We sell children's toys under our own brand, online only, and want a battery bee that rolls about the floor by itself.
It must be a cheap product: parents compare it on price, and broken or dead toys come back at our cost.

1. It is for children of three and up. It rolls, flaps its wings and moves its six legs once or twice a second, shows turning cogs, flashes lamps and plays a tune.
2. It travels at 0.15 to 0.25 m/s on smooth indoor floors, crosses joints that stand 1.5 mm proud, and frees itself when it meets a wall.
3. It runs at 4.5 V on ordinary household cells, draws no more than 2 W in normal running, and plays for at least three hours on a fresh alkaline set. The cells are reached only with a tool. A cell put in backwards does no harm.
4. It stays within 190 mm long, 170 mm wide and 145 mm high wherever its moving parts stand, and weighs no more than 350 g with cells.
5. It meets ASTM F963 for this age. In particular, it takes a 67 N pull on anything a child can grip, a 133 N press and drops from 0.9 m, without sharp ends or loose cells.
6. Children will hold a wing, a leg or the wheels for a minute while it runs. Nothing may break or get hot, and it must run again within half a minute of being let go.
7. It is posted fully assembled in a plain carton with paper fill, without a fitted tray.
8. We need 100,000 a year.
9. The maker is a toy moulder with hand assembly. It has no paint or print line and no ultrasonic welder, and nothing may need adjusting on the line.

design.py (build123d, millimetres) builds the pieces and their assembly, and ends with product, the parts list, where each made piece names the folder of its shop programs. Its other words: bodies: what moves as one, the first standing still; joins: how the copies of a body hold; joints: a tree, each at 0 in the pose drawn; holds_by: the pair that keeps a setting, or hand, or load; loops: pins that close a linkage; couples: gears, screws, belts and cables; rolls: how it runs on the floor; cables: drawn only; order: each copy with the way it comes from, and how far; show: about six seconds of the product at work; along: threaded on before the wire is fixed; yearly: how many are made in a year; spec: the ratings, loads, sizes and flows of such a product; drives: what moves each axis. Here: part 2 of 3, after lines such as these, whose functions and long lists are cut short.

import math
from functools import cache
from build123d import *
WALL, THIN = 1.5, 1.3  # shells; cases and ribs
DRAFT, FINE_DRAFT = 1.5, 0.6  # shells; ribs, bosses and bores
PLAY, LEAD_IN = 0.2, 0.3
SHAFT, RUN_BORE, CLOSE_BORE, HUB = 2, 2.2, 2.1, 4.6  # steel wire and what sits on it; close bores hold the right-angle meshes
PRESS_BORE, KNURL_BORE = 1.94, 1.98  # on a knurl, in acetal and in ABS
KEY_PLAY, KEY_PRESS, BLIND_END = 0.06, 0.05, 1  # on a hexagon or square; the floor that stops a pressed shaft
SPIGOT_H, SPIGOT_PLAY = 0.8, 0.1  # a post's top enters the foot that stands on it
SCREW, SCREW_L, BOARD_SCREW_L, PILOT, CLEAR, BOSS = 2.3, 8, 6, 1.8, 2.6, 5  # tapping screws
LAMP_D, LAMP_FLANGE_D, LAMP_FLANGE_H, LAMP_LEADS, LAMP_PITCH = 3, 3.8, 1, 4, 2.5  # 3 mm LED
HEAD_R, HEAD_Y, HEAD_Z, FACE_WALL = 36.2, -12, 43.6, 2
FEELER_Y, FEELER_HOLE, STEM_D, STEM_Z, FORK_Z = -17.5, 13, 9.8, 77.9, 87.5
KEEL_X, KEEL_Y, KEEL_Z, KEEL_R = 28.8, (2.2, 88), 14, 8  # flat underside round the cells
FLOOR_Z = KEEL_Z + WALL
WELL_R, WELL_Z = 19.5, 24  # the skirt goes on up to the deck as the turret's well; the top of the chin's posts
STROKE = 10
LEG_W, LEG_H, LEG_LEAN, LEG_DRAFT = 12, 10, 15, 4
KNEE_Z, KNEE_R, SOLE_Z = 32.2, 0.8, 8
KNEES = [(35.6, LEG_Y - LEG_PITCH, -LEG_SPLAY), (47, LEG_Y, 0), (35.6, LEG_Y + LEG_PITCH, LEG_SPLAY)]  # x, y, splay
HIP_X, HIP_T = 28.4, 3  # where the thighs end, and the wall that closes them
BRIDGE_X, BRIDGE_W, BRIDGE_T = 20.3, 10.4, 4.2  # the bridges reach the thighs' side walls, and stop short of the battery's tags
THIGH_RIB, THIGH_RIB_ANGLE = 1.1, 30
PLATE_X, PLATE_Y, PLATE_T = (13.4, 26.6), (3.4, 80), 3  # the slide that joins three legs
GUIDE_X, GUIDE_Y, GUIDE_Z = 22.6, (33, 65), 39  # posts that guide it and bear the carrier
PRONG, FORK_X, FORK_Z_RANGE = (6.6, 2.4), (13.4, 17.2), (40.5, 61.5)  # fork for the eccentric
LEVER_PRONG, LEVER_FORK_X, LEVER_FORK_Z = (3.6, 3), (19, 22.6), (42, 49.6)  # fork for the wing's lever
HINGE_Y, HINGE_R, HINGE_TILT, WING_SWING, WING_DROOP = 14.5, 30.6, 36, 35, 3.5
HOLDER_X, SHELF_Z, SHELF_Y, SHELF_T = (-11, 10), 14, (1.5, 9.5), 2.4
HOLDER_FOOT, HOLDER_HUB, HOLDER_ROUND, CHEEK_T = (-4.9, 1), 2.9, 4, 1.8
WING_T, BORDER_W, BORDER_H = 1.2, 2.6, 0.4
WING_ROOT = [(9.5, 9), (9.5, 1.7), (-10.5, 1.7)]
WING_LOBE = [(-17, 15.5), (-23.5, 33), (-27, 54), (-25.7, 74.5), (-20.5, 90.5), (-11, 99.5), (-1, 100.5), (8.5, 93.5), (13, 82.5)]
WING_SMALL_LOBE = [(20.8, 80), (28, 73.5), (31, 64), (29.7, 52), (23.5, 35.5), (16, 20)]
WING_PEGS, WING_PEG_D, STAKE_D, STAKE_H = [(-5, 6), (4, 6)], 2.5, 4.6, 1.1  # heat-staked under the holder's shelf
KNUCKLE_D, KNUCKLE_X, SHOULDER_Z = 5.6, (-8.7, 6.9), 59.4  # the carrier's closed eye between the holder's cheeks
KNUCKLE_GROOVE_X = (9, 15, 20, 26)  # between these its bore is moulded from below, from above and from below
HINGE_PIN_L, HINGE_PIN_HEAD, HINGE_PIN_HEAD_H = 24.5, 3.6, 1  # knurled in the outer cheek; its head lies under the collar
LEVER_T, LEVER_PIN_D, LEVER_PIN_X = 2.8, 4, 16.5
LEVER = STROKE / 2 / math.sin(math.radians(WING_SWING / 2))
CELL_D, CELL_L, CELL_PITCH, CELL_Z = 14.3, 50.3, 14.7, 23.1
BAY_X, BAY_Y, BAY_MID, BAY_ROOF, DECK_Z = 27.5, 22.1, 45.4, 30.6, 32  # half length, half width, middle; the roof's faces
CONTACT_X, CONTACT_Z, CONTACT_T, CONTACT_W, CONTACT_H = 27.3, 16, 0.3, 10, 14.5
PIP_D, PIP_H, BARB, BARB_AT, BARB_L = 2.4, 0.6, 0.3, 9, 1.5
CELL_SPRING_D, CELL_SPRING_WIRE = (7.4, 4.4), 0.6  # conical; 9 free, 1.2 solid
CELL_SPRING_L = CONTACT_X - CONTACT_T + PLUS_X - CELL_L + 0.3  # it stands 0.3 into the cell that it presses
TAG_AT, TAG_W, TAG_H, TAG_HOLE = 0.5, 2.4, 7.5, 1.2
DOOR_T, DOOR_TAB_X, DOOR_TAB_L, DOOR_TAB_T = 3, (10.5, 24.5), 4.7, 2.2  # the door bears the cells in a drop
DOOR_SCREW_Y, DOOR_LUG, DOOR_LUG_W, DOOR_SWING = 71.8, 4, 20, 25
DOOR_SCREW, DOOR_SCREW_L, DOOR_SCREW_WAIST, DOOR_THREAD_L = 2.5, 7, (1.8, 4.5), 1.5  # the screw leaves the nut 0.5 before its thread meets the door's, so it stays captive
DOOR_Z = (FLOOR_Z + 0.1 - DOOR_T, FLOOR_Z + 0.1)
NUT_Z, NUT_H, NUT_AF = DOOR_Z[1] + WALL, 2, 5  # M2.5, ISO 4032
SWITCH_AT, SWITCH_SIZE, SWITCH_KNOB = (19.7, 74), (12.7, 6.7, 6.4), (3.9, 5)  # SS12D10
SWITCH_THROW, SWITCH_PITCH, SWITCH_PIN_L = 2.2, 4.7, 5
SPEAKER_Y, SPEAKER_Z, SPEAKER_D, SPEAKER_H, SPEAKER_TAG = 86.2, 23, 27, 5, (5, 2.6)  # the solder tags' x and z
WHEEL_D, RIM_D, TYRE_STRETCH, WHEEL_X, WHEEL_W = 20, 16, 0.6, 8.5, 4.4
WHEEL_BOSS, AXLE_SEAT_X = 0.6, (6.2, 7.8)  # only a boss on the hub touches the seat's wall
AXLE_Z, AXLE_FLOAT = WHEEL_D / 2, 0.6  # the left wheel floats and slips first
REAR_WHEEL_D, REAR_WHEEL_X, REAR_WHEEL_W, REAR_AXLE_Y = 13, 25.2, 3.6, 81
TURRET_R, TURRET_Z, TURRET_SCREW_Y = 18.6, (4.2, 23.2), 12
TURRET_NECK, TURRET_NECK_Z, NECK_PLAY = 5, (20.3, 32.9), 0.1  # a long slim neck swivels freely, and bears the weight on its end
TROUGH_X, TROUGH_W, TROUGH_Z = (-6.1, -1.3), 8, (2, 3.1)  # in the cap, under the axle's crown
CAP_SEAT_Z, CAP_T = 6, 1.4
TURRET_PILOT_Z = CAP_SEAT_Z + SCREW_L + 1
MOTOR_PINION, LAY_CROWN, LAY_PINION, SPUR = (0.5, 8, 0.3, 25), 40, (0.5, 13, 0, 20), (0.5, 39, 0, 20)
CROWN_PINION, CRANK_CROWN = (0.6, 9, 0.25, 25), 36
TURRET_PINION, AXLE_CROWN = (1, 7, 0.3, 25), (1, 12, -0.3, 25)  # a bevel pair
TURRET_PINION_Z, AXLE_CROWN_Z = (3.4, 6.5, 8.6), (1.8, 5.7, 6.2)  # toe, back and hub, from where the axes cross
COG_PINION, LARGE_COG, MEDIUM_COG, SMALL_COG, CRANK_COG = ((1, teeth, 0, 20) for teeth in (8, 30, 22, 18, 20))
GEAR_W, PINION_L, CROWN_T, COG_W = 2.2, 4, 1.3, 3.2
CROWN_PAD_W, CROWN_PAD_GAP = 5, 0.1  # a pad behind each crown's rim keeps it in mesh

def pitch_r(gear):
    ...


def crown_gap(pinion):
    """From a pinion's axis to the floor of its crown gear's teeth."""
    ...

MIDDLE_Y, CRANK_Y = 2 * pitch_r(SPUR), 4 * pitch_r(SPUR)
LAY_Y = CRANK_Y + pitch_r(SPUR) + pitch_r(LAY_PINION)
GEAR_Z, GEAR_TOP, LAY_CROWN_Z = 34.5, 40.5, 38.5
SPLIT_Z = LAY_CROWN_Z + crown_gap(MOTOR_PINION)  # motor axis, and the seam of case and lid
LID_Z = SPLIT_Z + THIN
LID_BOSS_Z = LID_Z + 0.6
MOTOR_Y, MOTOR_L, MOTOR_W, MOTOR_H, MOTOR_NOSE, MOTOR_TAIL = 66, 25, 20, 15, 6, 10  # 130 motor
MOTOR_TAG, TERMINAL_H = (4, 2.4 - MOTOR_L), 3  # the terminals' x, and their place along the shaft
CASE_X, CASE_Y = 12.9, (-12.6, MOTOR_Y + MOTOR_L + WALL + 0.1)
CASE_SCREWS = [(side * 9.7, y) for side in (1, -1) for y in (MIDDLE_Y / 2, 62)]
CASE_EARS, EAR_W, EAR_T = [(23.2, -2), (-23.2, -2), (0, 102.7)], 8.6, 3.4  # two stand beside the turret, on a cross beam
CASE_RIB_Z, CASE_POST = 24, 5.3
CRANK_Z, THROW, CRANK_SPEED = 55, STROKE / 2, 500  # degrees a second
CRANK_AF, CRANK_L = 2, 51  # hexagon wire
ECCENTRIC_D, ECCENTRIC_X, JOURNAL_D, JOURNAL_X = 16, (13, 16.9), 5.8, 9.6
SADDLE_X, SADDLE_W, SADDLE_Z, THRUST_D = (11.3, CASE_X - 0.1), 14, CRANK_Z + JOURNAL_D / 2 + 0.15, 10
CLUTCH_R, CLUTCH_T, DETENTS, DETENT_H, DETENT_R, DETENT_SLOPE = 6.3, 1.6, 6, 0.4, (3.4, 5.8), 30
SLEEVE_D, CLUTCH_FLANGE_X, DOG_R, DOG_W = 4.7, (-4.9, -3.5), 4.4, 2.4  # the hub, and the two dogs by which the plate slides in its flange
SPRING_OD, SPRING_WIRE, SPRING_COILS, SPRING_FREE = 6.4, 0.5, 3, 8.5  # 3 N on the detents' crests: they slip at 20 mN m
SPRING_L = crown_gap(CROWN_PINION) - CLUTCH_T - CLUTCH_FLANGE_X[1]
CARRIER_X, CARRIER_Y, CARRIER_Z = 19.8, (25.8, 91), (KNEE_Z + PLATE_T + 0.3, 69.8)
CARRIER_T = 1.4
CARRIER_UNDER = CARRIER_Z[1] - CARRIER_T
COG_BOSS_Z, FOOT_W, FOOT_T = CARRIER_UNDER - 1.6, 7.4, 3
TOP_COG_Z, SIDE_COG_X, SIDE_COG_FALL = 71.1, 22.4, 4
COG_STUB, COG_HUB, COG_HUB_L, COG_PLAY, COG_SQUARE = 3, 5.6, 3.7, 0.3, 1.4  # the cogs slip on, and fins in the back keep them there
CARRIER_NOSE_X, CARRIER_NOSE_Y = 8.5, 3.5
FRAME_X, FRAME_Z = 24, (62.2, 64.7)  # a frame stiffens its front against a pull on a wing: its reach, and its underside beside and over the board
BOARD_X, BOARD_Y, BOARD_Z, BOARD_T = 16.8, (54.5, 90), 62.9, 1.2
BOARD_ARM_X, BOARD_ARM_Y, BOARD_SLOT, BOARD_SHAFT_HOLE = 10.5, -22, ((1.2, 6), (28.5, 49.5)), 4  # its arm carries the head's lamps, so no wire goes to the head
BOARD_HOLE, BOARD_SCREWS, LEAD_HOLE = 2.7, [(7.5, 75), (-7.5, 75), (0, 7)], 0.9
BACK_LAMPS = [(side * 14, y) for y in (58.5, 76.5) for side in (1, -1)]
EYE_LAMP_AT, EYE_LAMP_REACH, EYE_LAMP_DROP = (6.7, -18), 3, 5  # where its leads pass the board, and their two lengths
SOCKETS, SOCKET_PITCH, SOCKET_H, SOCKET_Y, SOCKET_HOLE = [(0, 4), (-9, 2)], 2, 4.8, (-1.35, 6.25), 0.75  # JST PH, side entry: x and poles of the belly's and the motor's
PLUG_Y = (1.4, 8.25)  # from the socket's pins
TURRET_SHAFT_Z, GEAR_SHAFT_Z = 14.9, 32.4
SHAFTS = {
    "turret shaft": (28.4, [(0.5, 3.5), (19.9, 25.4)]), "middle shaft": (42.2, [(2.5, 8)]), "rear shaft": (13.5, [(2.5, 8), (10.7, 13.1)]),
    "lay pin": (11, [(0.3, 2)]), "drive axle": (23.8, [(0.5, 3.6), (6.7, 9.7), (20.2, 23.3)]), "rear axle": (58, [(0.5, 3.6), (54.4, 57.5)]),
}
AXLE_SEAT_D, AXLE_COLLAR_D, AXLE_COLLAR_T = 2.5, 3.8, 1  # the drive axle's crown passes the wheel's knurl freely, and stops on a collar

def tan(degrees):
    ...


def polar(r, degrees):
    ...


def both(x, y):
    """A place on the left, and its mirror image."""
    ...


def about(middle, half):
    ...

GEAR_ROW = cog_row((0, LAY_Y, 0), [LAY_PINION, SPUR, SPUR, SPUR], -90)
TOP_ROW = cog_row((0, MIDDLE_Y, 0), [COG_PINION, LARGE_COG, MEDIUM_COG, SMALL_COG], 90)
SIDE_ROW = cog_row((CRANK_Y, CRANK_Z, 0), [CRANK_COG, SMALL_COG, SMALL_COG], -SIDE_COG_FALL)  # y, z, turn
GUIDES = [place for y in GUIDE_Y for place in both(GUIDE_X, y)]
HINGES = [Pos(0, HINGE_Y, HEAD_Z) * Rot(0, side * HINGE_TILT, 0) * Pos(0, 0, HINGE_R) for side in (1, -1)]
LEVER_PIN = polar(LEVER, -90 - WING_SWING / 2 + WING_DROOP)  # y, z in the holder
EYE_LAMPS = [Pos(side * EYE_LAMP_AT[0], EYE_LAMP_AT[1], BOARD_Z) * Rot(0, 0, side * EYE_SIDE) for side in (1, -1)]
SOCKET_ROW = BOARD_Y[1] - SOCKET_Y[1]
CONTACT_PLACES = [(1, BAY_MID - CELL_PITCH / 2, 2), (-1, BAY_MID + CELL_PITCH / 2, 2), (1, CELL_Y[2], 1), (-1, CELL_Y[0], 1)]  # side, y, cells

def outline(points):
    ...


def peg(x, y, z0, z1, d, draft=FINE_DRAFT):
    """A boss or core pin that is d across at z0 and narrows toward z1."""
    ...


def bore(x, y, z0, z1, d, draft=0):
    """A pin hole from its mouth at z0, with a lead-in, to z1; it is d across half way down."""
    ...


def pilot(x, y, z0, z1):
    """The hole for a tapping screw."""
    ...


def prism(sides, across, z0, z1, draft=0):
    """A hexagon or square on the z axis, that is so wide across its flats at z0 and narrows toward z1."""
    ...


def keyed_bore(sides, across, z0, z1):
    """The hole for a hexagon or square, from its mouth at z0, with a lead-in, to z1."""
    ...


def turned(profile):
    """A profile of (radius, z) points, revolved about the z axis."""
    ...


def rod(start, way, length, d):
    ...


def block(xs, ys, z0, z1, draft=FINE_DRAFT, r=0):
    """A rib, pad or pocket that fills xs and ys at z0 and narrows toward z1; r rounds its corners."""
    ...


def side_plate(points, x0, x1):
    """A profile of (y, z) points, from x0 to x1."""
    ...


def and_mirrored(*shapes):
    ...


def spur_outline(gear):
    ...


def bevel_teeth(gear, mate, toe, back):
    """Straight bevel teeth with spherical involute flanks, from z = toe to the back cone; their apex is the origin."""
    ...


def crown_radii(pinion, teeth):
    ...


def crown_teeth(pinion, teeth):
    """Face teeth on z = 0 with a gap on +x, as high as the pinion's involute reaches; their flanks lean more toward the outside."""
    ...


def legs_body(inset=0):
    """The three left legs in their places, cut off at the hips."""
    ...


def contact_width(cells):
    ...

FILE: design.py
def make_battery_door():
    (bottom, top), front = DOOR_Z, BAY_MID - BAY_Y + PLAY
    with BuildPart() as door:
        with BuildSketch(Plane.XY.offset(top)) as plate:
            with Locations((0, BAY_MID)):
                Rectangle(2 * (BAY_X - PLAY), 2 * (BAY_Y - PLAY))
            with Locations((0, DOOR_SCREW_Y - DOOR_LUG / 2 - PLAY)):
                Rectangle(DOOR_LUG_W, 3 * DOOR_LUG)
            fillet(plate.vertices().group_by(Axis.Y)[-1], 2)
            with Locations((0, DOOR_SCREW_Y)):
                Circle(DOOR_SCREW / 2, mode=Mode.SUBTRACT)
        extrude(amount=-DOOR_T)
        chamfer(door.faces().sort_by(Axis.Z)[0].outer_wire().edges(), 0.6)
        add(peg(0, DOOR_SCREW_Y, top, bottom + DOOR_THREAD_L, DOOR_SCREW + 0.4, 0), mode=Mode.SUBTRACT)  # room for the screw's thread once it is undone
        tip, high = front - DOOR_TAB_L, top + DOOR_TAB_T
        add(and_mirrored(side_plate([(tip + 0.5, top), (front + DOOR_TAB_L, top), (front + 1, high), (tip, high), (tip, top + 0.5)], *DOOR_TAB_X)))
    return door.part


def contact_outline(cells):
    """The blank's corners: x, y and radius. A barb on each edge bites into the slot."""
    half = contact_width(cells) / 2
    left, right = -TAG_AT - TAG_W / 2, -TAG_AT + TAG_W / 2
    tag = [(right, CONTACT_H, 0.2), (right, CONTACT_H + TAG_H, 0.6), (left, CONTACT_H + TAG_H, 0.6), (left, CONTACT_H, 0.2)]
    edge = [(half, 0, 0.5), (half, BARB_AT, 0), (half + BARB, BARB_AT, 0), (half, BARB_AT + BARB_L, 0), (half, CONTACT_H, 0.5)]
    return [*edge, *tag * (cells == 1), *((-x, y, r) for x, y, r in edge[::-1])]


def pip_places(cells):
    """A pip meets a cell's plus pole, or centres the spring for a minus pole."""
    return [((k - (cells - 1) / 2) * CELL_PITCH, CELL_Z - CONTACT_Z) for k in range(cells)]


def contact(cells):
    with BuildPart() as plate:
        with BuildSketch() as blank:
            Polygon(*(corner[:2] for corner in contact_outline(cells)), align=None)
            for x, y, r in contact_outline(cells):
                if r:
                    fillet(blank.vertices().sort_by_distance((x, y))[0], r)
            if cells == 1:
                with Locations((-TAG_AT, CONTACT_H + TAG_H - TAG_W / 2)):
                    Circle(TAG_HOLE / 2, mode=Mode.SUBTRACT)
        extrude(amount=CONTACT_T)
        for z, mode in ((CONTACT_T, Mode.ADD), (0, Mode.SUBTRACT)):  # the embossed pips
            add([peg(x, y, z, z + PIP_H, PIP_D + 2 * PIP_H, 45) for x, y in pip_places(cells)], mode=mode)
    return plate.part


def make_link_contact():
    return contact(2)


def make_end_contact():
    return contact(1)


# Legs and wings

def fork(xs, y, gap, zs, prong):
    """Two prongs on the slide, with a slot between them from the first z up; prong is their width at foot and tip."""
    (foot, tip), base = (gap / 2 + width for width in prong), KNEE_Z + 1
    taper = side_plate([(y - foot, base), (y + foot, base), (y + tip, zs[1]), (y - tip, zs[1])], xs[0] - 1, xs[1] + 1)
    return (block(xs, about(y, foot + 1), base, zs[1]) & taper) - block((xs[0] - 1, xs[1] + 1), about(y, gap / 2), zs[0], zs[1] + 1, -FINE_DRAFT)


def slide_plates():
    """The slide and its bridges to the three hips."""
    hips = [y + (HIP_X - x) * tan(splay) for x, y, splay in KNEES]
    return [block(PLATE_X, PLATE_Y, KNEE_Z, KNEE_Z + PLATE_T, 0, 1), *(block((BRIDGE_X, HIP_X + 1), about(y, BRIDGE_W / 2), KNEE_Z, KNEE_Z + BRIDGE_T) for y in hips)]


def thigh_ribs():
    """Two crossed ribs from hip to knee keep the long middle thigh from twisting."""
    (knee, y, _), inside = KNEES[1], legs_body(WALL / 2)[1]
    rib = block(about(0, LEG_W), about(0, THIGH_RIB / 2), KNEE_Z + LEG_H, KNEE_Z)
    return [Pos((HIP_X + HIP_T + knee) / 2, y) * Rot(0, 0, k * THIGH_RIB_ANGLE) * rib & inside for k in (1, -1)]


@cache
def make_left_legs():
    with BuildPart() as legs:
        add(legs_body() + slide_plates())
        add(legs_body(WALL), mode=Mode.SUBTRACT)
        add(thigh_ribs())
        add(fork(FORK_X, CRANK_Y - THROW, ECCENTRIC_D + 0.05, FORK_Z_RANGE, PRONG))
        add(fork(LEVER_FORK_X, HINGE_Y - THROW, LEVER_PIN_D + 0.15, LEVER_FORK_Z, LEVER_PRONG))
        with BuildSketch(Plane.XY.offset(KNEE_Z)):  # the slots' ends stop any overtravel
            with Locations(*((GUIDE_X, y - THROW) for y in GUIDE_Y)):
                SlotCenterToCenter(STROKE + 0.4, BOSS + PLAY, rotation=90)
        extrude(amount=PLATE_T, mode=Mode.SUBTRACT)
    return legs.part


def make_right_legs():
    with BuildPart() as legs:
        add(mirror(make_left_legs(), Plane.YZ, mode=Mode.PRIVATE))
    return legs.part


HOLDER_TOP = SHELF_Z + WING_T + BORDER_H
HOLDER_REAR = [(HOLDER_HUB + 0.4, 0), (SHELF_Y[1], SHELF_Z - SHELF_T)]  # the cheeks' rear edge
LEVER_FRONT = (LEVER_PIN[0] - 3.1, LEVER_PIN[1])


def between_cheeks(more=0):
    return block((HOLDER_X[0] + CHEEK_T - more, HOLDER_X[1] + PLAY - LEVER_T + more), about(0, 40), -LEVER - 9, HOLDER_TOP)


def holder_room(more=0):
    y, z = HOLDER_FOOT
    slope, top = (SHELF_Y[0] - WALL - y) / (HOLDER_TOP - z), SHELF_Z - SHELF_T + more
    section = [(y + WALL - more + slope * (k - z), k) for k in (-LEVER - 9, top)] + [(2 * SHELF_Y[1], top), (2 * SHELF_Y[1], -LEVER - 9)]
    return side_plate(section, *HOLDER_X) & between_cheeks(more)


@cache
def make_left_wing_holder():
    """Its origin is on the hinge."""
    with BuildPart() as holder:
        with BuildSketch(Plane.YZ.offset(HOLDER_X[0] - 1)):
            with BuildLine():
                foot, top = Vector(HOLDER_FOOT), Vector(SHELF_Y[0] - WALL, HOLDER_TOP)
                front = Line(foot, top - (top - foot).normalized() * HOLDER_ROUND)
                crest = TangentArc(front @ 1, (SHELF_Y[0], HOLDER_TOP), tangent=front % 1)
                Polyline(crest @ 1, (SHELF_Y[0], SHELF_Z), (SHELF_Y[1], SHELF_Z), *HOLDER_REAR[::-1], (HOLDER_HUB / 2, -HOLDER_HUB), (-HOLDER_HUB / 2, -HOLDER_HUB), foot)
            make_face()
        extrude(amount=HOLDER_X[1] - HOLDER_X[0] + 2)
        with BuildSketch(Plane.YZ.offset(HOLDER_X[1] - LEVER_T - 1)):  # lever
            y, z = LEVER_PIN
            Polygon(HOLDER_FOOT, LEVER_FRONT, (y - 1.2, z - 2.9), (y + 1.9, z - 2.7), HOLDER_REAR[0], align=None)
        add(extrude(amount=LEVER_T + 2, mode=Mode.PRIVATE) - between_cheeks())
        add(block((HOLDER_X[0] - 0.2, HOLDER_X[1] + 0.2), about(0, 20), -LEVER - 3, HOLDER_TOP + 1), mode=Mode.INTERSECT)
        add(holder_room(), mode=Mode.SUBTRACT)
        add([Rot(0, 90, 0) * bore(0, 0, HOLDER_X[1] + 0.05, 0, KNURL_BORE), rod((0, 0, 0), (-1, 0, 0), -2 * HOLDER_X[0], CLOSE_BORE)], mode=Mode.SUBTRACT)
        add(rod((HOLDER_X[1] - 1, *LEVER_PIN), (1, 0, 0), LEVER_PIN_X - HOLDER_X[1] + 1, LEVER_PIN_D))
        add([bore(x, y, SHELF_Z, SHELF_Z - SHELF_T - 0.1, WING_PEG_D + PLAY) for x, y in WING_PEGS], mode=Mode.SUBTRACT)
    return holder.part


def make_right_wing_holder():
    with BuildPart() as holder:
        add(mirror(make_left_wing_holder(), Plane.YZ, mode=Mode.PRIVATE))
    return holder.part


@cache
def wing_blank(proud):
    """A left wing with plain pegs that stand proud of the holder's shelf; its origin is on the hinge."""
    with BuildPart() as wing:
        with BuildSketch(Plane.XY.offset(SHELF_Z)) as blade:
            with BuildLine():
                Polyline(*WING_ROOT)
                Spline(WING_ROOT[-1], *WING_LOBE)
                Spline(WING_LOBE[-1], *WING_SMALL_LOBE, WING_ROOT[0])
            make_face()
        extrude(amount=WING_T + BORDER_H)
        border = blade.sketch.wire().offset_2d(-BORDER_W)
        field = Face(Wire([Edge.make_spline(edge.positions([k / 16 for k in range(17)])) for edge in border.edges()]))
        extrude(Pos(0, 0, WING_T) * field, BORDER_H, dir=(0, 0, 1), mode=Mode.SUBTRACT)  # the field inside the raised border
        add([peg(x, y, SHELF_Z, SHELF_Z - SHELF_T - proud, WING_PEG_D, 0) for x, y in WING_PEGS])
    return wing.part


def make_left_wing():
    with BuildPart() as wing:
        add(wing_blank(STAKE_H))
        add([peg(x, y, SHELF_Z - SHELF_T, SHELF_Z - SHELF_T - STAKE_H, STAKE_D, 0) for x, y in WING_PEGS])  # the staked heads
    return wing.part


def make_right_wing():
    with BuildPart() as wing:
        add(mirror(make_left_wing(), Plane.YZ, mode=Mode.PRIVATE))
    return wing.part


# Gearbox and turret

def case_ears():
    """A ribbed beam across the case, with an ear beside the turret at each end, and an ear at the tail."""
    (x, y), top, half = CASE_EARS[0], DECK_Z + EAR_T, EAR_W / 2
    ears = [block(about(0, x + half), about(y, half), DECK_Z, DECK_Z + WALL, r=2), block(about(0, half - 1), (CASE_Y[1] - 1, CASE_EARS[2][1]), DECK_Z, top - SPIGOT_H)]
    slope = Solid.extrude(outline([(u, y - EAR_W, z) for u, z in ((0, DECK_Z), (x + half, DECK_Z), (x + 2, top), (CASE_X, SPLIT_Z - 0.3), (0, SPLIT_Z - 0.3))]), (0, 2 * EAR_W, 0))
    for rib in (about(y + k * (half - WALL / 2), WALL / 2) for k in (1, -1)):
        ears += and_mirrored(block((CASE_X - 1, x + 2), rib, DECK_Z, SPLIT_Z) & slope)
        ears.append(block(about(0, x), rib, DECK_Z, CASE_RIB_Z) & peg(0, 0, DECK_Z, CASE_RIB_Z, 2 * (WELL_R - 2 * PLAY)))
    spine = block(about(0, THIN / 2), (y - half + 0.5, WELL_R - 1), DECK_Z, CASE_RIB_Z)
    return [*ears, spine, *(peg(x, y, DECK_Z, top, EAR_W - 0.6) for x, y in CASE_EARS)]


def keepers():
    """Ribs under the case, which stand on the door's nut, the switch and the speaker."""
    ys, nut, gap = about(DOOR_SCREW_Y, WALL / 2), NUT_AF / 2 + 1, 0.1
    bar = block((-nut, SWITCH_AT[0] + SWITCH_PITCH / 2), ys, DECK_Z, NUT_Z + NUT_H + gap)
    bar -= [block((nut, KEEL_X), about(DOOR_SCREW_Y, WALL), FLOOR_Z, FLOOR_Z + SWITCH_SIZE[2] + gap), peg(0, DOOR_SCREW_Y, FLOOR_Z, NUT_Z + 2 * NUT_H, DOOR_SCREW + 0.4, 0)]
    return [bar, block(about(0, THIN / 2), (DOOR_SCREW_Y, SPEAKER_Y + 4), DECK_Z, SPEAKER_Z + SPEAKER_H + gap)]


def spigot_hole(x, y, z, post, locates):
    """Under a foot at z, for the top of its post; two posts locate a piece, and the others have room."""
    return bore(x, y, z, z + SPIGOT_H, post + (SPIGOT_PLAY if locates else 5 * SPIGOT_PLAY))


def make_gearbox_case():
    floor, rest, (low, high) = DECK_Z + THIN, SPLIT_Z - MOTOR_H / 2, TURRET_NECK_Z
    sleeve, rim = TURRET_NECK + 2.8, LAY_Y + crown_radii(MOTOR_PINION, LAY_CROWN)[1]
    with BuildPart() as case:
        add([block(about(0, CASE_X), CASE_Y, DECK_Z, SPLIT_Z, r=2.5), *case_ears(), *keepers()])
        add(block(about(0, CASE_X - WALL), (CASE_Y[0] + WALL, MOTOR_Y - WALL), SPLIT_Z, floor, r=1), mode=Mode.SUBTRACT)
        add(block(about(0, MOTOR_W / 2 + 1.2), (MOTOR_Y - 0.1, MOTOR_Y + MOTOR_L + 0.1), SPLIT_Z, floor, r=1), mode=Mode.SUBTRACT)
        add([block(about(0, MOTOR_W / 3), about(MOTOR_Y + k * MOTOR_L / 4, THIN / 2), floor, rest, 0) for k in (1, 3)])
        add([rod((0, MOTOR_Y, SPLIT_Z), (0, -1, 0), 2, MOTOR_NOSE + 0.1), rod((0, MOTOR_Y + MOTOR_L, SPLIT_Z), (0, 1, 0), 2, MOTOR_TAIL + 0.1)], mode=Mode.SUBTRACT)
        add([peg(x, y, floor, SPLIT_Z, BOSS) for x, y in CASE_SCREWS] + [peg(0, y, floor, GEAR_Z, HUB, 0) for _, y, _ in GEAR_ROW])
        add(block(about(0, CROWN_PAD_W / 2), about(rim, THIN / 2), floor, LAY_CROWN_Z - CROWN_T - CROWN_PAD_GAP))  # under the lay gear's mesh
        add([peg(0, 0, DECK_Z, low + PLAY, sleeve), peg(0, 0, floor, GEAR_Z - LEAD_IN, sleeve, 0)])  # the turret's bearing
        add(bore(0, 0, low + PLAY, high, TURRET_NECK + NECK_PLAY - (high - low) * tan(FINE_DRAFT), FINE_DRAFT), mode=Mode.SUBTRACT)
        add([pilot(x, y, SPLIT_Z, floor) for x, y in CASE_SCREWS] + [peg(x, y, DECK_Z, DECK_Z + EAR_T, CLEAR, 0) for x, y in CASE_EARS], mode=Mode.SUBTRACT)
        add([spigot_hole(x, y, DECK_Z, CASE_POST, x != 0) for x, y in CASE_EARS], mode=Mode.SUBTRACT)
        add([bore(0, y, GEAR_Z, DECK_Z, {LAY_Y: KNURL_BORE, CRANK_Y: CLOSE_BORE}.get(y, RUN_BORE)) for _, y, _ in GEAR_ROW], mode=Mode.SUBTRACT)
    return case.part


def lid_hoods(more=0):
    """The rooms for the motor and its pinion."""
    top = SPLIT_Z + MOTOR_H / 2 + more
    return [block(about(0, MOTOR_W / 2 + PLAY + more), (MOTOR_Y - 0.1 - more, MOTOR_Y + MOTOR_L + 0.1 + more), SPLIT_Z, top),
            block(about(0, 3.2 + more), (LAY_Y + 3.6 - more, MOTOR_Y - WALL + more), SPLIT_Z, SPLIT_Z + 3.2 + more)]


def make_gearbox_lid():
    with BuildPart() as lid:
        add([block(about(0, CASE_X - 0.1), (CASE_Y[0] + 0.1, CASE_Y[1] + 0.2), SPLIT_Z, LID_Z, 0, 1.5), *lid_hoods(THIN)])
        add([peg(0, y, GEAR_TOP + PLAY, LID_Z if y == CRANK_Y else LID_BOSS_Z, HUB, 0) for _, y, _ in GEAR_ROW])
        add(and_mirrored(block((SADDLE_X[0] - 0.15, SADDLE_X[1]), about(CRANK_Y, SADDLE_W / 2), LID_Z, SADDLE_Z)))  # the crank's saddles
        back = crown_gap(CROWN_PINION) + CROWN_T + CROWN_PAD_GAP
        add(block((back, back + WALL), about(CRANK_Y, CROWN_PAD_W / 2), LID_Z, LID_Z + PINION_L))  # behind the crank crown's mesh
        add(lid_hoods(), mode=Mode.SUBTRACT)
        add([rod((0, MOTOR_Y, SPLIT_Z), (0, -1, 0), 2, MOTOR_NOSE + 0.1), rod((0, MOTOR_Y + MOTOR_L, SPLIT_Z), (0, 1, 0), 2, MOTOR_TAIL + 0.1)], mode=Mode.SUBTRACT)
        add(block(about(0, 7), (MOTOR_Y + MOTOR_L - 4.5, MOTOR_Y + MOTOR_L - 0.3), LID_Z, CRANK_Z, 0, 1), mode=Mode.SUBTRACT)  # for the motor's terminals
        with BuildSketch(Plane.YZ):
            with Locations((CRANK_Y, CRANK_Z + JOURNAL_D / 2)):
                SlotCenterToCenter(JOURNAL_D, JOURNAL_D + PLAY, rotation=90)
        extrude(amount=CASE_X, both=True, mode=Mode.SUBTRACT)
        add([bore(0, y, GEAR_TOP + PLAY, LID_BOSS_Z, {LAY_Y: SHAFT + 0.04, CRANK_Y: CLOSE_BORE}.get(y, RUN_BORE)) for _, y, _ in GEAR_ROW], mode=Mode.SUBTRACT)
        add([peg(x, y, SPLIT_Z, LID_Z, CLEAR, 0) for x, y in CASE_SCREWS], mode=Mode.SUBTRACT)
    return lid.part


TURRET_FLOOR_Z = AXLE_Z + TURRET_PINION_Z[2] + 0.1  # the pinion's hub bears under it


def neck_well(more=0):
    """The turret's roof is sunk round the neck, for the length of its bearing."""
    return block(about(0, AXLE_SEAT_X[0] + more), about(0, TURRET_NECK - 0.6 + more), TURRET_Z[1], TURRET_NECK_Z[0] - more)


def make_turret():
    (z0, z1), (low, high) = TURRET_Z, TURRET_NECK_Z
    roof, under, wide = z1 - CAP_T, AXLE_Z - RUN_BORE / 2, about(0, TURRET_NECK + 0.7)
    with BuildPart() as turret:
        add(peg(0, 0, z0, z1, 2 * TURRET_R))
        add(peg(0, 0, z0, roof, 2 * (TURRET_R - THIN)), mode=Mode.SUBTRACT)
        add([*and_mirrored(block(AXLE_SEAT_X, wide, roof, under)), block(about(0, AXLE_SEAT_X[1]), wide, roof, TURRET_FLOOR_Z)])
        add([peg(0, k * TURRET_SCREW_Y, roof, CAP_SEAT_Z + CAP_T, BOSS + 0.2) for k in (1, -1)])
        add(neck_well(), mode=Mode.SUBTRACT)
        add(peg(0, 0, low, high, TURRET_NECK))
        chamfer(turret.faces().sort_by(Axis.Z)[-1].edges(), LEAD_IN)
        for side, lift in ((1, AXLE_FLOAT), (-1, 0)):  # the axle's seats
            with BuildSketch(Plane.YZ):
                with Locations((0, AXLE_Z + lift - 2)):
                    SlotCenterToCenter(4, RUN_BORE, rotation=90)
            extrude(amount=side * WHEEL_X, mode=Mode.SUBTRACT)
        add(bore(0, 0, high, TURRET_FLOOR_Z, CLOSE_BORE + (high - TURRET_FLOOR_Z) * tan(FINE_DRAFT), FINE_DRAFT), mode=Mode.SUBTRACT)  # closest at the pinion
        for k in (1, -1):  # pilots from below; the posts are cored from above
            add([pilot(0, k * TURRET_SCREW_Y, CAP_SEAT_Z + CAP_T, TURRET_PILOT_Z), peg(0, k * TURRET_SCREW_Y, z1, TURRET_PILOT_Z + THIN, CLEAR)], mode=Mode.SUBTRACT)
    return turret.part


def trough(more=0):
    return block((TROUGH_X[0] - more, TROUGH_X[1] + more), about(0, TROUGH_W / 2 + more), TURRET_Z[0], TROUGH_Z[1] - more, r=0.5 + more)


def make_turret_cap():
    z0, z1 = TURRET_Z[0] - CAP_T, TURRET_Z[0]
    with BuildPart() as cap:
        with BuildSketch(Plane.XY.offset(z0)):
            Circle(TURRET_R)
            with Locations(*both(WHEEL_X + WHEEL_W / 2, 0)):
                RectangleRounded(WHEEL_W + 2 * WHEEL_BOSS, WHEEL_D - 2, 1, mode=Mode.SUBTRACT)
        extrude(amount=z1 - z0)
        add(trough(TROUGH_Z[1] - TROUGH_Z[0]))
        add(trough(), mode=Mode.SUBTRACT)
        add(and_mirrored(block(AXLE_SEAT_X, about(0, 3), z1, AXLE_Z - RUN_BORE / 2)))  # they close the axle's seats
        for k in (1, -1):
            add(peg(0, k * TURRET_SCREW_Y, z1, CAP_SEAT_Z + CAP_T, BOSS + 2.4))
            add([peg(0, k * TURRET_SCREW_Y, z0, CAP_SEAT_Z, BOSS), peg(0, k * TURRET_SCREW_Y, z0, AXLE_Z, CLEAR, 0)], mode=Mode.SUBTRACT)
    return cap.part


def make_drive_wheel():
    with BuildPart() as wheel:
        add([peg(0, 0, 0, 1, RIM_D + 1.6, 0), peg(0, 0, 1, WHEEL_W, RIM_D)])
        add(peg(0, 0, WHEEL_W, THIN, RIM_D - 2 * THIN), mode=Mode.SUBTRACT)
        add([peg(0, 0, THIN, WHEEL_W, HUB), peg(0, 0, 0, -WHEEL_BOSS, HUB, 0)])
        add(bore(0, 0, -WHEEL_BOSS, WHEEL_W - BLIND_END, KNURL_BORE), mode=Mode.SUBTRACT)
    return wheel.part


def make_tyre():
    with BuildPart() as tyre:
        with BuildSketch(Plane.XY.offset(1)):
            Circle(WHEEL_D / 2)
            Circle((RIM_D - TYRE_STRETCH) / 2, mode=Mode.SUBTRACT)
        extrude(amount=WHEEL_W - 1)
        fillet(tyre.edges().filter_by(GeomType.CIRCLE).sort_by(SortBy.RADIUS)[-2:], 0.7)
    return tyre.part


def make_rear_wheel():
    with BuildPart() as wheel:
        with BuildSketch():
            Circle(REAR_WHEEL_D / 2)
        extrude(amount=REAR_WHEEL_W)
        fillet(wheel.edges().filter_by(GeomType.CIRCLE), 1)
        add(peg(0, 0, REAR_WHEEL_W, THIN, REAR_WHEEL_D - 2 * WALL) - peg(0, 0, THIN, REAR_WHEEL_W, HUB), mode=Mode.SUBTRACT)
        add(bore(0, 0, 0, REAR_WHEEL_W, KNURL_BORE), mode=Mode.SUBTRACT)
    return wheel.part


# Gears, clutch and shafts

def pinion(gear, length, hole):
    with BuildPart() as part:
        extrude(spur_outline(gear), length)
        add(hole, mode=Mode.SUBTRACT)
    return part.part


def make_motor_pinion():
    return pinion(MOTOR_PINION, PINION_L, bore(0, 0, 0, PINION_L, PRESS_BORE))


def make_crown_pinion():
    return pinion(CROWN_PINION, PINION_L, bore(0, 0, 0, PINION_L - BLIND_END, PRESS_BORE))


def make_cog_pinion():
    """It slips on the middle shaft's square."""
    return pinion(COG_PINION, COG_HUB_L, keyed_bore(4, COG_SQUARE + KEY_PLAY, 0, COG_HUB_L))


def make_spur_gear():
    with BuildPart() as gear:
        extrude(spur_outline(SPUR), GEAR_W)
        add(peg(0, 0, GEAR_W, THIN, 2 * pitch_r(SPUR) - 4, 0), mode=Mode.SUBTRACT)
        add(peg(0, 0, THIN, GEAR_TOP - GEAR_Z, 3.7))
        add(bore(0, 0, GEAR_TOP - GEAR_Z, 0, PRESS_BORE), mode=Mode.SUBTRACT)
    return gear.part


def crown_disc(pinion, teeth):
    return [peg(0, 0, -CROWN_T, 0, 2 * crown_radii(pinion, teeth)[-1] + 0.2, 0), *crown_teeth(pinion, teeth)]


def make_lay_gear():
    """A crown gear on a pinion; z = 0 is the floor of the crown's teeth."""
    foot, top = GEAR_Z - LAY_CROWN_Z, GEAR_TOP - LAY_CROWN_Z
    with BuildPart() as gear:
        add(crown_disc(MOTOR_PINION, LAY_CROWN))
        extrude(Pos(0, 0, foot) * spur_outline(LAY_PINION), -foot - CROWN_T)
        add(peg(0, 0, 0, top, HUB, 0))
        add(bore(0, 0, foot, top, CLOSE_BORE), mode=Mode.SUBTRACT)
    return gear.part


def make_turret_pinion():
    """Its origin is where the turret shaft's axis crosses the axle's."""
    toe, back, hub = TURRET_PINION_Z
    with BuildPart() as gear:
        add([bevel_teeth(TURRET_PINION, AXLE_CROWN, toe, back), peg(0, 0, back, hub, HUB)])
        add(bore(0, 0, hub, TURRET_SHAFT_Z - AXLE_Z, PRESS_BORE), mode=Mode.SUBTRACT)
    return gear.part


def make_axle_crown():
    toe, back, hub = AXLE_CROWN_Z
    with BuildPart() as gear:
        add([bevel_teeth(AXLE_CROWN, TURRET_PINION, toe, back), peg(0, 0, back, hub, COG_HUB, 0)])
        add(bore(0, 0, toe, hub, AXLE_SEAT_D + PRESS_BORE - SHAFT), mode=Mode.SUBTRACT)
    return gear.part


def detents(more=0):
    """Radial ridges on z = 0."""
    h = DETENT_H + more
    foot = 0.1 + (h + 0.1) / tan(DETENT_SLOPE)
    ridge = side_plate([(-foot, -0.1), (foot, -0.1), (0.1, h), (-0.1, h)], DETENT_R[0] - 4 * more, DETENT_R[1] + 4 * more)
    return [ridge.rotate(Axis.Z, 360 * k / DETENTS) for k in range(DETENTS)]


def sleeve_d(x):
    """The clutch hub's diameter at x."""
    return SLEEVE_D - 2 * (x - CLUTCH_FLANGE_X[1]) * tan(FINE_DRAFT)


def make_crank_crown():
    """It runs free on the clutch's hub. Spring and mesh both press it against the left eccentric, so it keeps its place when the clutch slips."""
    floor = crown_gap(CROWN_PINION)
    with BuildPart() as gear:
        add([*crown_disc(CROWN_PINION, CRANK_CROWN), *detents(), peg(0, 0, -CROWN_T, floor - JOURNAL_X, SLEEVE_D + 2 * THIN)])
        add(bore(0, 0, 0, floor - JOURNAL_X, sleeve_d((floor + JOURNAL_X) / 2) + CLOSE_BORE - SHAFT, FINE_DRAFT), mode=Mode.SUBTRACT)
    return gear.part


def dogs(z0, z1, more=0):
    """The plate's two dogs; with more, their notches in the hub's flange."""
    return [block((-DOG_W / 2 - more, DOG_W / 2 + more), (k * (DOG_R - more), k * (CLUTCH_R - PLAY + 5 * more)), z0, z1, 0 if more else FINE_DRAFT) for k in (1, -1)]


def make_clutch_plate():
    """The sliding half of the clutch: it backs away from the crown's detents."""
    with BuildPart() as plate:
        add([peg(0, 0, 0, CLUTCH_T, 2 * CLUTCH_R, 0), *dogs(CLUTCH_T, crown_gap(CROWN_PINION) - CLUTCH_FLANGE_X[0] + LEAD_IN)])
        add([*detents(0.03), bore(0, 0, CLUTCH_T, 0, sleeve_d(0) + PLAY)], mode=Mode.SUBTRACT)
    return plate.part


def make_clutch_hub():
    """It is keyed to the crankshaft and spaces the eccentrics; z is the bee's x."""
    low, high = CLUTCH_FLANGE_X
    with BuildPart() as hub:
        add([peg(0, 0, low, high, 2 * CLUTCH_R, 0), peg(0, 0, high, JOURNAL_X, SLEEVE_D), peg(0, 0, low, -JOURNAL_X, SLEEVE_D)])
        add(dogs(low, high, 0.05), mode=Mode.SUBTRACT)
        add([keyed_bore(6, CRANK_AF + KEY_PLAY, -JOURNAL_X, high), prism(6, CRANK_AF + KEY_PLAY, high, JOURNAL_X, -FINE_DRAFT)], mode=Mode.SUBTRACT)
    return hub.part


def make_clutch_spring():
    with BuildPart() as spring:
        with BuildSketch():
            Circle(SPRING_OD / 2)
            Circle(SPRING_OD / 2 - SPRING_WIRE, mode=Mode.SUBTRACT)
        extrude(amount=SPRING_L)
    return spring.part


def make_eccentric():
    """z = 0 is the face that carries the journal."""
    wide, end = ECCENTRIC_X[1] - ECCENTRIC_X[0], JOURNAL_X - ECCENTRIC_X[0]
    with BuildPart() as eccentric:
        add([peg(THROW, 0, 0, wide, ECCENTRIC_D), peg(0, 0, 0, end, JOURNAL_D)])
        add(peg(0, 0, 0, SADDLE_X[1] - ECCENTRIC_X[0], THRUST_D, 0) & peg(THROW, 0, 0, end, ECCENTRIC_D - PLAY / 2, 0))  # it bears on the saddle
        add(peg(THROW, 0, wide, THIN, ECCENTRIC_D - 2 * THIN, 0) - peg(0, 0, 0, wide, HUB, 0), mode=Mode.SUBTRACT)
        add(keyed_bore(6, CRANK_AF - KEY_PRESS, end, wide), mode=Mode.SUBTRACT)
    return eccentric.part


def cog(gear, hole=None, sleeve=0):
    """A display cog: toothed rim, sunk web with six round windows, and a hub that stands proud."""
    inner = pitch_r(gear) - 2.6
    with BuildPart() as part:
        extrude(spur_outline(gear), COG_W)
        add(peg(0, 0, WALL, COG_W, 2 * inner, 0), mode=Mode.SUBTRACT)
        with PolarLocations((inner + COG_HUB / 2) / 2, 6):
            Hole(0.27 * (inner - COG_HUB / 2))
        add([peg(0, 0, WALL, COG_HUB_L, COG_HUB, 0), *([peg(0, 0, 0, -sleeve, HUB)] if sleeve else [])])
        add(hole or bore(0, 0, 0, COG_HUB_L, COG_STUB + PLAY), mode=Mode.SUBTRACT)
    return part.part


def make_large_cog():
    return cog(LARGE_COG)


def make_medium_cog():
    return cog(MEDIUM_COG)


def make_small_cog():
    return cog(SMALL_COG)

def make_crank_cog():
    """It slips on the hexagon until its sleeve meets the eccentric."""
    sleeve = SIDE_COG_X - ECCENTRIC_X[1]
    return cog(CRANK_COG, keyed_bore(6, CRANK_AF + KEY_PLAY, -sleeve, COG_HUB_L), sleeve)


def shaft_profile(name, *steps):
    """Radius and z round a pointed shaft; steps stand out from it."""
    length, r = SHAFTS[name][0], SHAFT / 2
    return [(0, 0), (r - LEAD_IN, 0), (r, LEAD_IN), *steps, (r, length - LEAD_IN), (r - LEAD_IN, length), (0, length)]


def headed(profile):
    with BuildPart() as pin:
        with BuildSketch(Plane.XZ):
            Polygon(*profile, align=None)
        revolve(axis=Axis.Z)
    return pin.part


def shaft(name):
    return headed(shaft_profile(name))


def make_turret_shaft():
    return shaft("turret shaft")


SQUARE_Z = (TOP_COG_Z - GEAR_SHAFT_Z, SHAFTS["middle shaft"][0])


def make_middle_shaft():
    with BuildPart() as pin:
        add(shaft("middle shaft"))
        add(peg(0, 0, *SQUARE_Z, HUB, 0) - prism(4, COG_SQUARE, *SQUARE_Z), mode=Mode.SUBTRACT)  # for the cog pinion
    return pin.part


def make_rear_shaft():
    return shaft("rear shaft")


def make_lay_pin():
    return shaft("lay pin")


def make_crankshaft():
    with BuildPart() as bar:
        with BuildSketch():
            RegularPolygon(CRANK_AF / 2, 6, major_radius=False)
        extrude(amount=CRANK_L)
        chamfer(bar.edges().filter_by(Axis.Z, reverse=True), PLAY)
    return bar.part


def axle_profile():
    """From the right: a wheel's seat and journal, the crown's seat, its collar, and the other journal and seat."""
    collar, seat = (SHAFTS["drive axle"][0] / 2 - z for z in AXLE_CROWN_Z[:2])
    steps = [(SHAFT, seat - 0.4), (AXLE_SEAT_D, seat), (AXLE_SEAT_D, collar), (AXLE_COLLAR_D, collar), (AXLE_COLLAR_D, collar + AXLE_COLLAR_T), (SHAFT, collar + AXLE_COLLAR_T + 0.4)]
    return shaft_profile("drive axle", *((d / 2, z) for d, z in steps))


def make_drive_axle():
    return headed(axle_profile())


def make_rear_axle():
    return shaft("rear axle")


HINGE_PIN = [(0, -HINGE_PIN_L), (SHAFT / 2 - LEAD_IN, -HINGE_PIN_L), (SHAFT / 2, 2 * LEAD_IN - HINGE_PIN_L), (SHAFT / 2, 0), (HINGE_PIN_HEAD / 2, 0),
             (HINGE_PIN_HEAD / 2, HINGE_PIN_HEAD_H - LEAD_IN), (HINGE_PIN_HEAD / 2 - LEAD_IN, HINGE_PIN_HEAD_H), (0, HINGE_PIN_HEAD_H)]


def make_hinge_pin():
    return headed(HINGE_PIN)


# Cog carrier and board

def carrier_body(inset=0, longer=0):
    return block(about(0, CARRIER_X - inset), (CARRIER_Y[0] - longer, CARRIER_Y[1] + longer), CARRIER_Z[0], CARRIER_Z[1] - inset)


def carrier_feet():
    z = GUIDE_Z - SPIGOT_H
    return [block((math.copysign(CARRIER_X - 1, x), x + math.copysign(FOOT_W / 2, x)), about(y, FOOT_W / 2), z, z + FOOT_T, 0) for x, y in GUIDES]


def carrier_nose():
    """The deck's narrow front, which bears the middle shaft and the board's arm."""
    return block(about(0, CARRIER_NOSE_X), (CARRIER_NOSE_Y, CARRIER_Y[0] + 1), CARRIER_UNDER, CARRIER_Z[1], 0)


def knuckle_grooves(more=0):
    """Three grooves along the left hinge, that open downward, upward and downward, and meet as its bore."""
    xs, r, grooves = about(0, HOLDER_X[1] + 2), CLOSE_BORE / 2 + more, []
    for x0, x1, way in zip(KNUCKLE_GROOVE_X, KNUCKLE_GROOVE_X[1:], (-1, 1, -1)):
        groove = rod((xs[0], 0, 0), (1, 0, 0), xs[1] - xs[0], 2 * r).fuse(block(xs, about(0, r), 0, way * 1.5 * KNUCKLE_D, -FINE_DRAFT))
        grooves.append(HINGES[0] * groove & block((x0, x1), about(HINGE_Y, KNUCKLE_D), SHOULDER_Z, HINGE_R + HEAD_Z, -way * FINE_DRAFT))
    return grooves


def shoulder():
    """The left corner of deck and wall, carried forward between the holder's cheeks to the wing's knuckle."""
    between = HINGES[0] * block(KNUCKLE_X, (0, 2 * HINGE_Y), -HINGE_R, HINGE_R, 0)
    shell = carrier_body(0, HINGE_Y) - carrier_body(CARRIER_T, 2 * HINGE_Y)
    corner = shell & block((CARRIER_NOSE_X - 1, KEEL_X), (HINGE_Y, CARRIER_Y[0] + 1), SHOULDER_Z, HINGE_R + HEAD_Z, 0)
    edge = shell & block((0, KEEL_X), (CARRIER_Y[0] - LEAD_IN, CARRIER_Y[0] + 1), SHOULDER_Z, CARRIER_Z[0])  # under it the wall's edge is drafted downward
    inner = (HINGES[0] * Pos(KNUCKLE_X[0], 0, -KNUCKLE_D / 2)).position.X
    web = block((inner, CARRIER_X - 1), about(HINGE_Y, KNUCKLE_D / 2 + 0.03), CARRIER_UNDER, HINGE_R + HEAD_Z) & HINGES[0] * block(KNUCKLE_X, (0, HINGE_Y), -HINGE_R, 0, 0)
    knuckle = HINGES[0] * rod((KNUCKLE_X[0], 0, 0), (1, 0, 0), KNUCKLE_X[1] - KNUCKLE_X[0], KNUCKLE_D - 0.2)
    return (corner & between).fuse(edge, web, knuckle)


def front_frame():
    """Half of it: a flange outside the wall, from the foot up, and a rib under the deck."""
    front, foot, ys = CARRIER_Y[0], GUIDE_Z - SPIGOT_H, (CARRIER_Y[0], CARRIER_Y[0] + WALL + LEAD_IN)
    flange = [(CARRIER_X - 1, foot), (FRAME_X, foot), (FRAME_X - 0.5, FRAME_Z[0]), (CARRIER_X - 0.5, CARRIER_Z[1]), (CARRIER_X - 1, CARRIER_Z[1])]
    rib = [(-1, FRAME_Z[1]), (BOARD_ARM_X + 0.5, FRAME_Z[1]), (BOARD_ARM_X + 2, FRAME_Z[0]), (CARRIER_X - 1, FRAME_Z[0]), (CARRIER_X - 1, CARRIER_UNDER), (-1, CARRIER_UNDER)]
    plate = lambda points: Solid.extrude(outline([(x, front - 1, z) for x, z in points]), (0, 2 * WALL, 0))
    return [plate(flange) & block((0, KEEL_X), ys, foot, CARRIER_Z[1]), plate(rib) & block((-2, KEEL_X), (front, front + CARRIER_T), CARRIER_UNDER, FRAME_Z[0]),
            block((CARRIER_X - 1, FRAME_X), (front, GUIDE_Y[0]), foot, foot + FOOT_T, 0)]


def crank_slot(more=0):
    return block(about(0, CARRIER_X + 1), about(CRANK_Y, HUB / 2 + 0.7 + more), CARRIER_Z[0], CRANK_Z + HUB / 2 + 0.7 + more)


def cog_stub(reach):
    """A stub axle along z, on a shoulder that stands so far out from its wall; the cog's face is z = 0."""
    r, collar, end = COG_STUB / 2, COG_STUB / 2 + 0.6, COG_HUB_L - PLAY
    return turned([(0, -reach), (collar + reach * tan(DRAFT), -reach), (collar, -0.1), (r, -0.1), (r - 0.03, end - LEAD_IN), (r - LEAD_IN, end), (0, end)])


def make_cog_carrier():
    top, foot = CARRIER_Z[1], GUIDE_Z - SPIGOT_H
    with BuildPart() as carrier:
        add(carrier_body())
        add(carrier_body(CARRIER_T, 1), mode=Mode.SUBTRACT)
        add([carrier_nose(), *carrier_feet(), *and_mirrored(shoulder(), *front_frame())])
        add(and_mirrored(*knuckle_grooves()), mode=Mode.SUBTRACT)
        add([block(about(0, 2 * CARRIER_X), about(y, FOOT_W / 2), CARRIER_Z[0], foot) for y in GUIDE_Y], mode=Mode.SUBTRACT)
        add([spigot_hole(x, y, foot, BOSS - 0.15, y == GUIDE_Y[0]) for x, y in GUIDES] + [peg(x, y, foot, foot + FOOT_T, CLEAR, 0) for x, y in GUIDES], mode=Mode.SUBTRACT)
        add(crank_slot(), mode=Mode.SUBTRACT)
        add(and_mirrored(block((SADDLE_X[0] - 0.15, SADDLE_X[1] - LEAD_IN), about(CRANK_Y, SADDLE_W / 2), CARRIER_UNDER, SADDLE_Z)))  # caps, which stand on the crank's saddles

        # the middle shaft's bearing, and a shouldered stub for each loose cog
        add(peg(0, MIDDLE_Y, COG_BOSS_Z, TOP_COG_Z - PLAY, HUB, 0))
        add(bore(0, MIDDLE_Y, COG_BOSS_Z, TOP_COG_Z, RUN_BORE), mode=Mode.SUBTRACT)
        add([Pos(x, y, TOP_COG_Z) * cog_stub(TOP_COG_Z - top) for x, y, _ in TOP_ROW[1:]])
        add(and_mirrored(*(Pos(SIDE_COG_X, y, z) * Rot(0, 90, 0) * cog_stub(SIDE_COG_X - CARRIER_X + 1) for y, z, _ in SIDE_ROW[1:])))

        # bosses for the board, and holes for the lamps
        add([peg(x, y, CARRIER_UNDER, BOARD_Z + BOARD_T, BOSS) for x, y in BOARD_SCREWS])
        add([pilot(x, y, BOARD_Z + BOARD_T, top) for x, y in BOARD_SCREWS] + [bore(x, y, CARRIER_UNDER, top, LAMP_D + PLAY) for x, y in BACK_LAMPS], mode=Mode.SUBTRACT)
    return carrier.part


def lamp_pads(x, y):
    return [(x, y + k * LAMP_PITCH / 2) for k in (1, -1)]


def eye_pads(place):
    return [tuple((place * Pos(k * LAMP_PITCH / 2, 0)).position)[:2] for k in (1, -1)]


def pole_places(poles):
    return [SOCKET_PITCH * ((poles - 1) / 2 - k) for k in range(poles)]


def board_outline():
    left = [(BOARD_ARM_X, BOARD_ARM_Y), (BOARD_ARM_X, BOARD_Y[0] - 2), (BOARD_ARM_X + 2, BOARD_Y[0]), (BOARD_X, BOARD_Y[0]), (BOARD_X, BOARD_Y[1])]
    return left + [(-x, y) for x, y in left[::-1]]


def make_circuit_board():
    lamps = [*(lamp_pads(*lamp) for lamp in (*BACK_LAMPS, (0, FEELER_Y))), *(eye_pads(place) for place in EYE_LAMPS)]
    (x0, x1), (y0, y1) = BOARD_SLOT
    with BuildPart() as board:
        with BuildSketch():
            Polygon(*board_outline(), align=None)
            with Locations(((x0 + x1) / 2, (y0 + y1) / 2)):  # for the crank's crown
                SlotOverall(y1 - y0, x1 - x0, rotation=90, mode=Mode.SUBTRACT)
            for d, places in ((BOARD_SHAFT_HOLE, [(0, MIDDLE_Y)]), (BOARD_HOLE, BOARD_SCREWS), (LEAD_HOLE, [pad for pads in lamps for pad in pads]),
                              (SOCKET_HOLE, [(x + pole, SOCKET_ROW) for x, poles in SOCKETS for pole in pole_places(poles)])):
                with Locations(*places):
                    Circle(d / 2, mode=Mode.SUBTRACT)
        extrude(amount=BOARD_T)
    return board.part


# Bought parts

def make_motor():
    """130 can motor; its shaft is the z axis, its front face z = 0."""
    with BuildPart() as motor:
        with BuildSketch():
            Circle(MOTOR_W / 2)
            Rectangle(MOTOR_W, MOTOR_H, mode=Mode.INTERSECT)
        extrude(amount=-MOTOR_L)
        add([peg(0, 0, 0, 1.6, MOTOR_NOSE, 0), peg(0, 0, -MOTOR_L, -MOTOR_L - 2, MOTOR_TAIL, 0)])
        add([block(about(x, 1), (MOTOR_H / 2 - 1, MOTOR_H / 2 + TERMINAL_H), *about(z, 0.2), 0) for x, z in both(*MOTOR_TAG)])
        add([peg(0, 0, 2, -MOTOR_L - 1, SHAFT + 0.06, 0), peg(0, 0, -3, -18, 13, 0)], mode=Mode.SUBTRACT)
    return motor.part


def make_motor_rotor():
    with BuildPart() as rotor:
        add([peg(0, 0, 9.5, -MOTOR_L - 0.9, SHAFT, 0), peg(0, 0, -3.1, -17.9, 12.4, 0)])
    return rotor.part


def make_speaker():
    with BuildPart() as speaker:
        add([peg(0, 0, 0, 2.2, SPEAKER_D, 0), peg(0, 0, 2.2, SPEAKER_H, 12, 0), *(block(about(x, 1.2), (8, 11), 2.2, z, 0) for x, z in both(*SPEAKER_TAG))])
        add(peg(0, 0, 0, 0.8, SPEAKER_D - 3, 0), mode=Mode.SUBTRACT)
    return speaker.part


def make_switch():
    (long, wide, high), knob = SWITCH_SIZE, SWITCH_KNOB[0] / 2 + 0.05
    with BuildPart() as switch:
        add([block(about(0, long / 2), about(0, wide / 2), 0, high, 0), *(block(about(SWITCH_PITCH * k, 0.6), about(0, 0.25), high, high + SWITCH_PIN_L, 0) for k in (-1, 0, 1))])
        add([block(about(0, 3.5 + SWITCH_THROW / 2), about(0, 2.55), 0.45, 3.05, 0), block(about(0, knob + SWITCH_THROW / 2), about(0, knob), 0, 1, 0)], mode=Mode.SUBTRACT)
    return switch.part


def make_switch_slider():
    wide, high = SWITCH_KNOB
    with BuildPart() as slider:
        add([block(about(0, 3.5), about(0, 2.5), 0.5, 3, 0), block(about(0, wide / 2), about(0, wide / 2), 0.5, -high, 0)])
    return slider.part


def make_cell_spring():
    foot, tip = (d / 2 for d in CELL_SPRING_D)
    with BuildPart() as spring:
        with BuildSketch(Plane.XZ):
            Polygon((foot - CELL_SPRING_WIRE, 0), (foot, 0), (tip, CELL_SPRING_L), (tip - CELL_SPRING_WIRE, CELL_SPRING_L), align=None)
        revolve(axis=Axis.Z)
    return spring.part


def make_cell():
    with BuildPart() as cell:
        add(peg(0, 0, 0, CELL_L - 1.2, CELL_D, 0))
        chamfer(cell.edges().filter_by(GeomType.CIRCLE), 0.45)
        add(peg(0, 0, CELL_L - 1.2, CELL_L, 5.1, 0))
    return cell.part


def lamp_bulb():
    with BuildPart() as bulb:
        add(peg(0, 0, 0, 5.16, LAMP_D, 0))
        fillet(bulb.edges().sort_by(Axis.Z)[-1], 1.4)
        add(peg(0, 0, 0, LAMP_FLANGE_H, LAMP_FLANGE_D, 0))
    return bulb.part


def lamp_leads(ys, z0, z1):
    return [block(about(k * LAMP_PITCH / 2, 0.25), ys, z0, z1, 0) for k in (1, -1)]


def make_lamp():
    with BuildPart() as lamp:
        add([lamp_bulb(), *lamp_leads(about(0, 0.25), 0, -LAMP_LEADS)])
    return lamp.part


def make_eye_lamp():
    """It hangs under z = 0 on leads that are bent square, and looks along -y."""
    with BuildPart() as lamp:
        add(Pos(0, -EYE_LAMP_REACH, -EYE_LAMP_DROP) * Rot(90, 0, 0) * lamp_bulb())
        add([*lamp_leads((-EYE_LAMP_REACH, 0.25), *about(-EYE_LAMP_DROP, 0.25)), *lamp_leads(about(0, 0.25), -EYE_LAMP_DROP, 2 * BOARD_T)])
    return lamp.part


def plug_nose(poles, more=0):
    """The part of a plug that enters its socket, with the rib that keys it."""
    half, ys = pole_places(poles)[0] + 1.3 + more, (PLUG_Y[0], SOCKET_Y[1] + more)
    return [block(about(0, half), ys, 0.6 - more, SOCKET_H - 0.7 + more, 0), block(about(0, half - 1.2), ys, 1, SOCKET_H - 0.1 + 3 * more, 0)]


def socket(poles):
    """JST PH side-entry header; z = 0 is the board, and its mouth looks along +y."""
    with BuildPart() as part:
        add(block(about(0, pole_places(poles)[0] + 1.95), SOCKET_Y, 0, SOCKET_H, 0))
        add([block(about(x, 0.25), about(0, 0.25), 0, -3.4, 0) for x in pole_places(poles)])
        add(plug_nose(poles, 0.04), mode=Mode.SUBTRACT)
    return part.part


def plug(poles):
    """JST PH housing, as it sits in its socket."""
    with BuildPart() as part:
        add([*plug_nose(poles), block(about(0, pole_places(poles)[0] + 1.9), (SOCKET_Y[1], PLUG_Y[1]), 0.2, SOCKET_H - 0.1, 0)])
    return part.part


def make_belly_socket():
    return socket(SOCKETS[0][1])


def make_belly_plug():
    return plug(SOCKETS[0][1])


def make_motor_socket():
    return socket(SOCKETS[1][1])


def make_motor_plug():
    return plug(SOCKETS[1][1])


def pan_screw(d, length, head, high, point):
    with BuildPart() as screw:
        with BuildSketch(Plane.XZ):
            Polygon((0, -length), (point[0] / 2, -length), (d / 2, point[1] - length), (d / 2, 0), (head / 2, 0), (head / 2, high / 2), (head / 3, high), (0, high), align=None)
        revolve(axis=Axis.Z)
        add([Rot(0, 0, a) * block(about(0, d / 2), about(0, 0.3), high, high / 3, 0) for a in (0, 90)], mode=Mode.SUBTRACT)
    return screw.part


def make_screw():
    return pan_screw(SCREW, SCREW_L, 4.4, 1.9, (0.5, 1.84))


def make_board_screw():
    return pan_screw(SCREW, BOARD_SCREW_L, 4.4, 1.9, (0.5, 1.84))


def make_door_screw():
    d, length = DOOR_SCREW_WAIST
    with BuildPart() as screw:
        add(pan_screw(DOOR_SCREW, DOOR_SCREW_L, 5, 2.1, (1.9, 0.3)))
        add(peg(0, 0, 0, -length, BOSS, 0) - peg(0, 0, 0, -length, d, 0), mode=Mode.SUBTRACT)
    return screw.part


def make_door_nut():
    with BuildPart() as nut:
        with BuildSketch():
            RegularPolygon(NUT_AF / 2, 6, major_radius=False)
            Circle(DOOR_SCREW / 2, mode=Mode.SUBTRACT)
        extrude(amount=NUT_H)
    return nut.part


# Where the pieces stand

SIDES = (1, -1)
UP, DOWN, AHEAD, ASTERN, LEFT, RIGHT = (0, 0, 1), (0, 0, -1), (0, -1, 0), (0, 1, 0), (1, 0, 0), (-1, 0, 0)
BACK_LAMP_Z, CRANK_PINION_Z = BOARD_Z + LAMP_LEADS - 0.4, GEAR_SHAFT_Z + SHAFTS["rear shaft"][0] + BLIND_END - PINION_L


def sideways(side, x, y, z, turn=0):
    """A place whose z points to the left or right; turn is measured from astern, upward."""
    return Plane((x, y, z), x_dir=(0, *polar(1, turn)), z_dir=(side, 0, 0)).location


def from_below(x, y, z):
    return Pos(x, y, z) * Rot(180, 0, 0)


MOTOR = Pos(0, MOTOR_Y, SPLIT_Z) * Rot(90, 0, 0)
CROWN = sideways(-1, crown_gap(CROWN_PINION), CRANK_Y, CRANK_Z)
DRIVE_WHEELS = [sideways(side, side * WHEEL_X, 0, AXLE_Z) for side in SIDES]
TOP_COGS = [Pos(x, y, TOP_COG_Z) * Rot(0, 0, turn) for x, y, turn in TOP_ROW]
SIDE_COGS = [[sideways(side, side * SIDE_COG_X, *cog) for side in SIDES] for cog in SIDE_ROW]
CONTACTS = [sideways(-side, side * CONTACT_X, y, CONTACT_Z, 90 + side * 90) for side, y, _ in CONTACT_PLACES]
CELL_SIDES = (1, -1, 1)  # where each cell's plus pole points
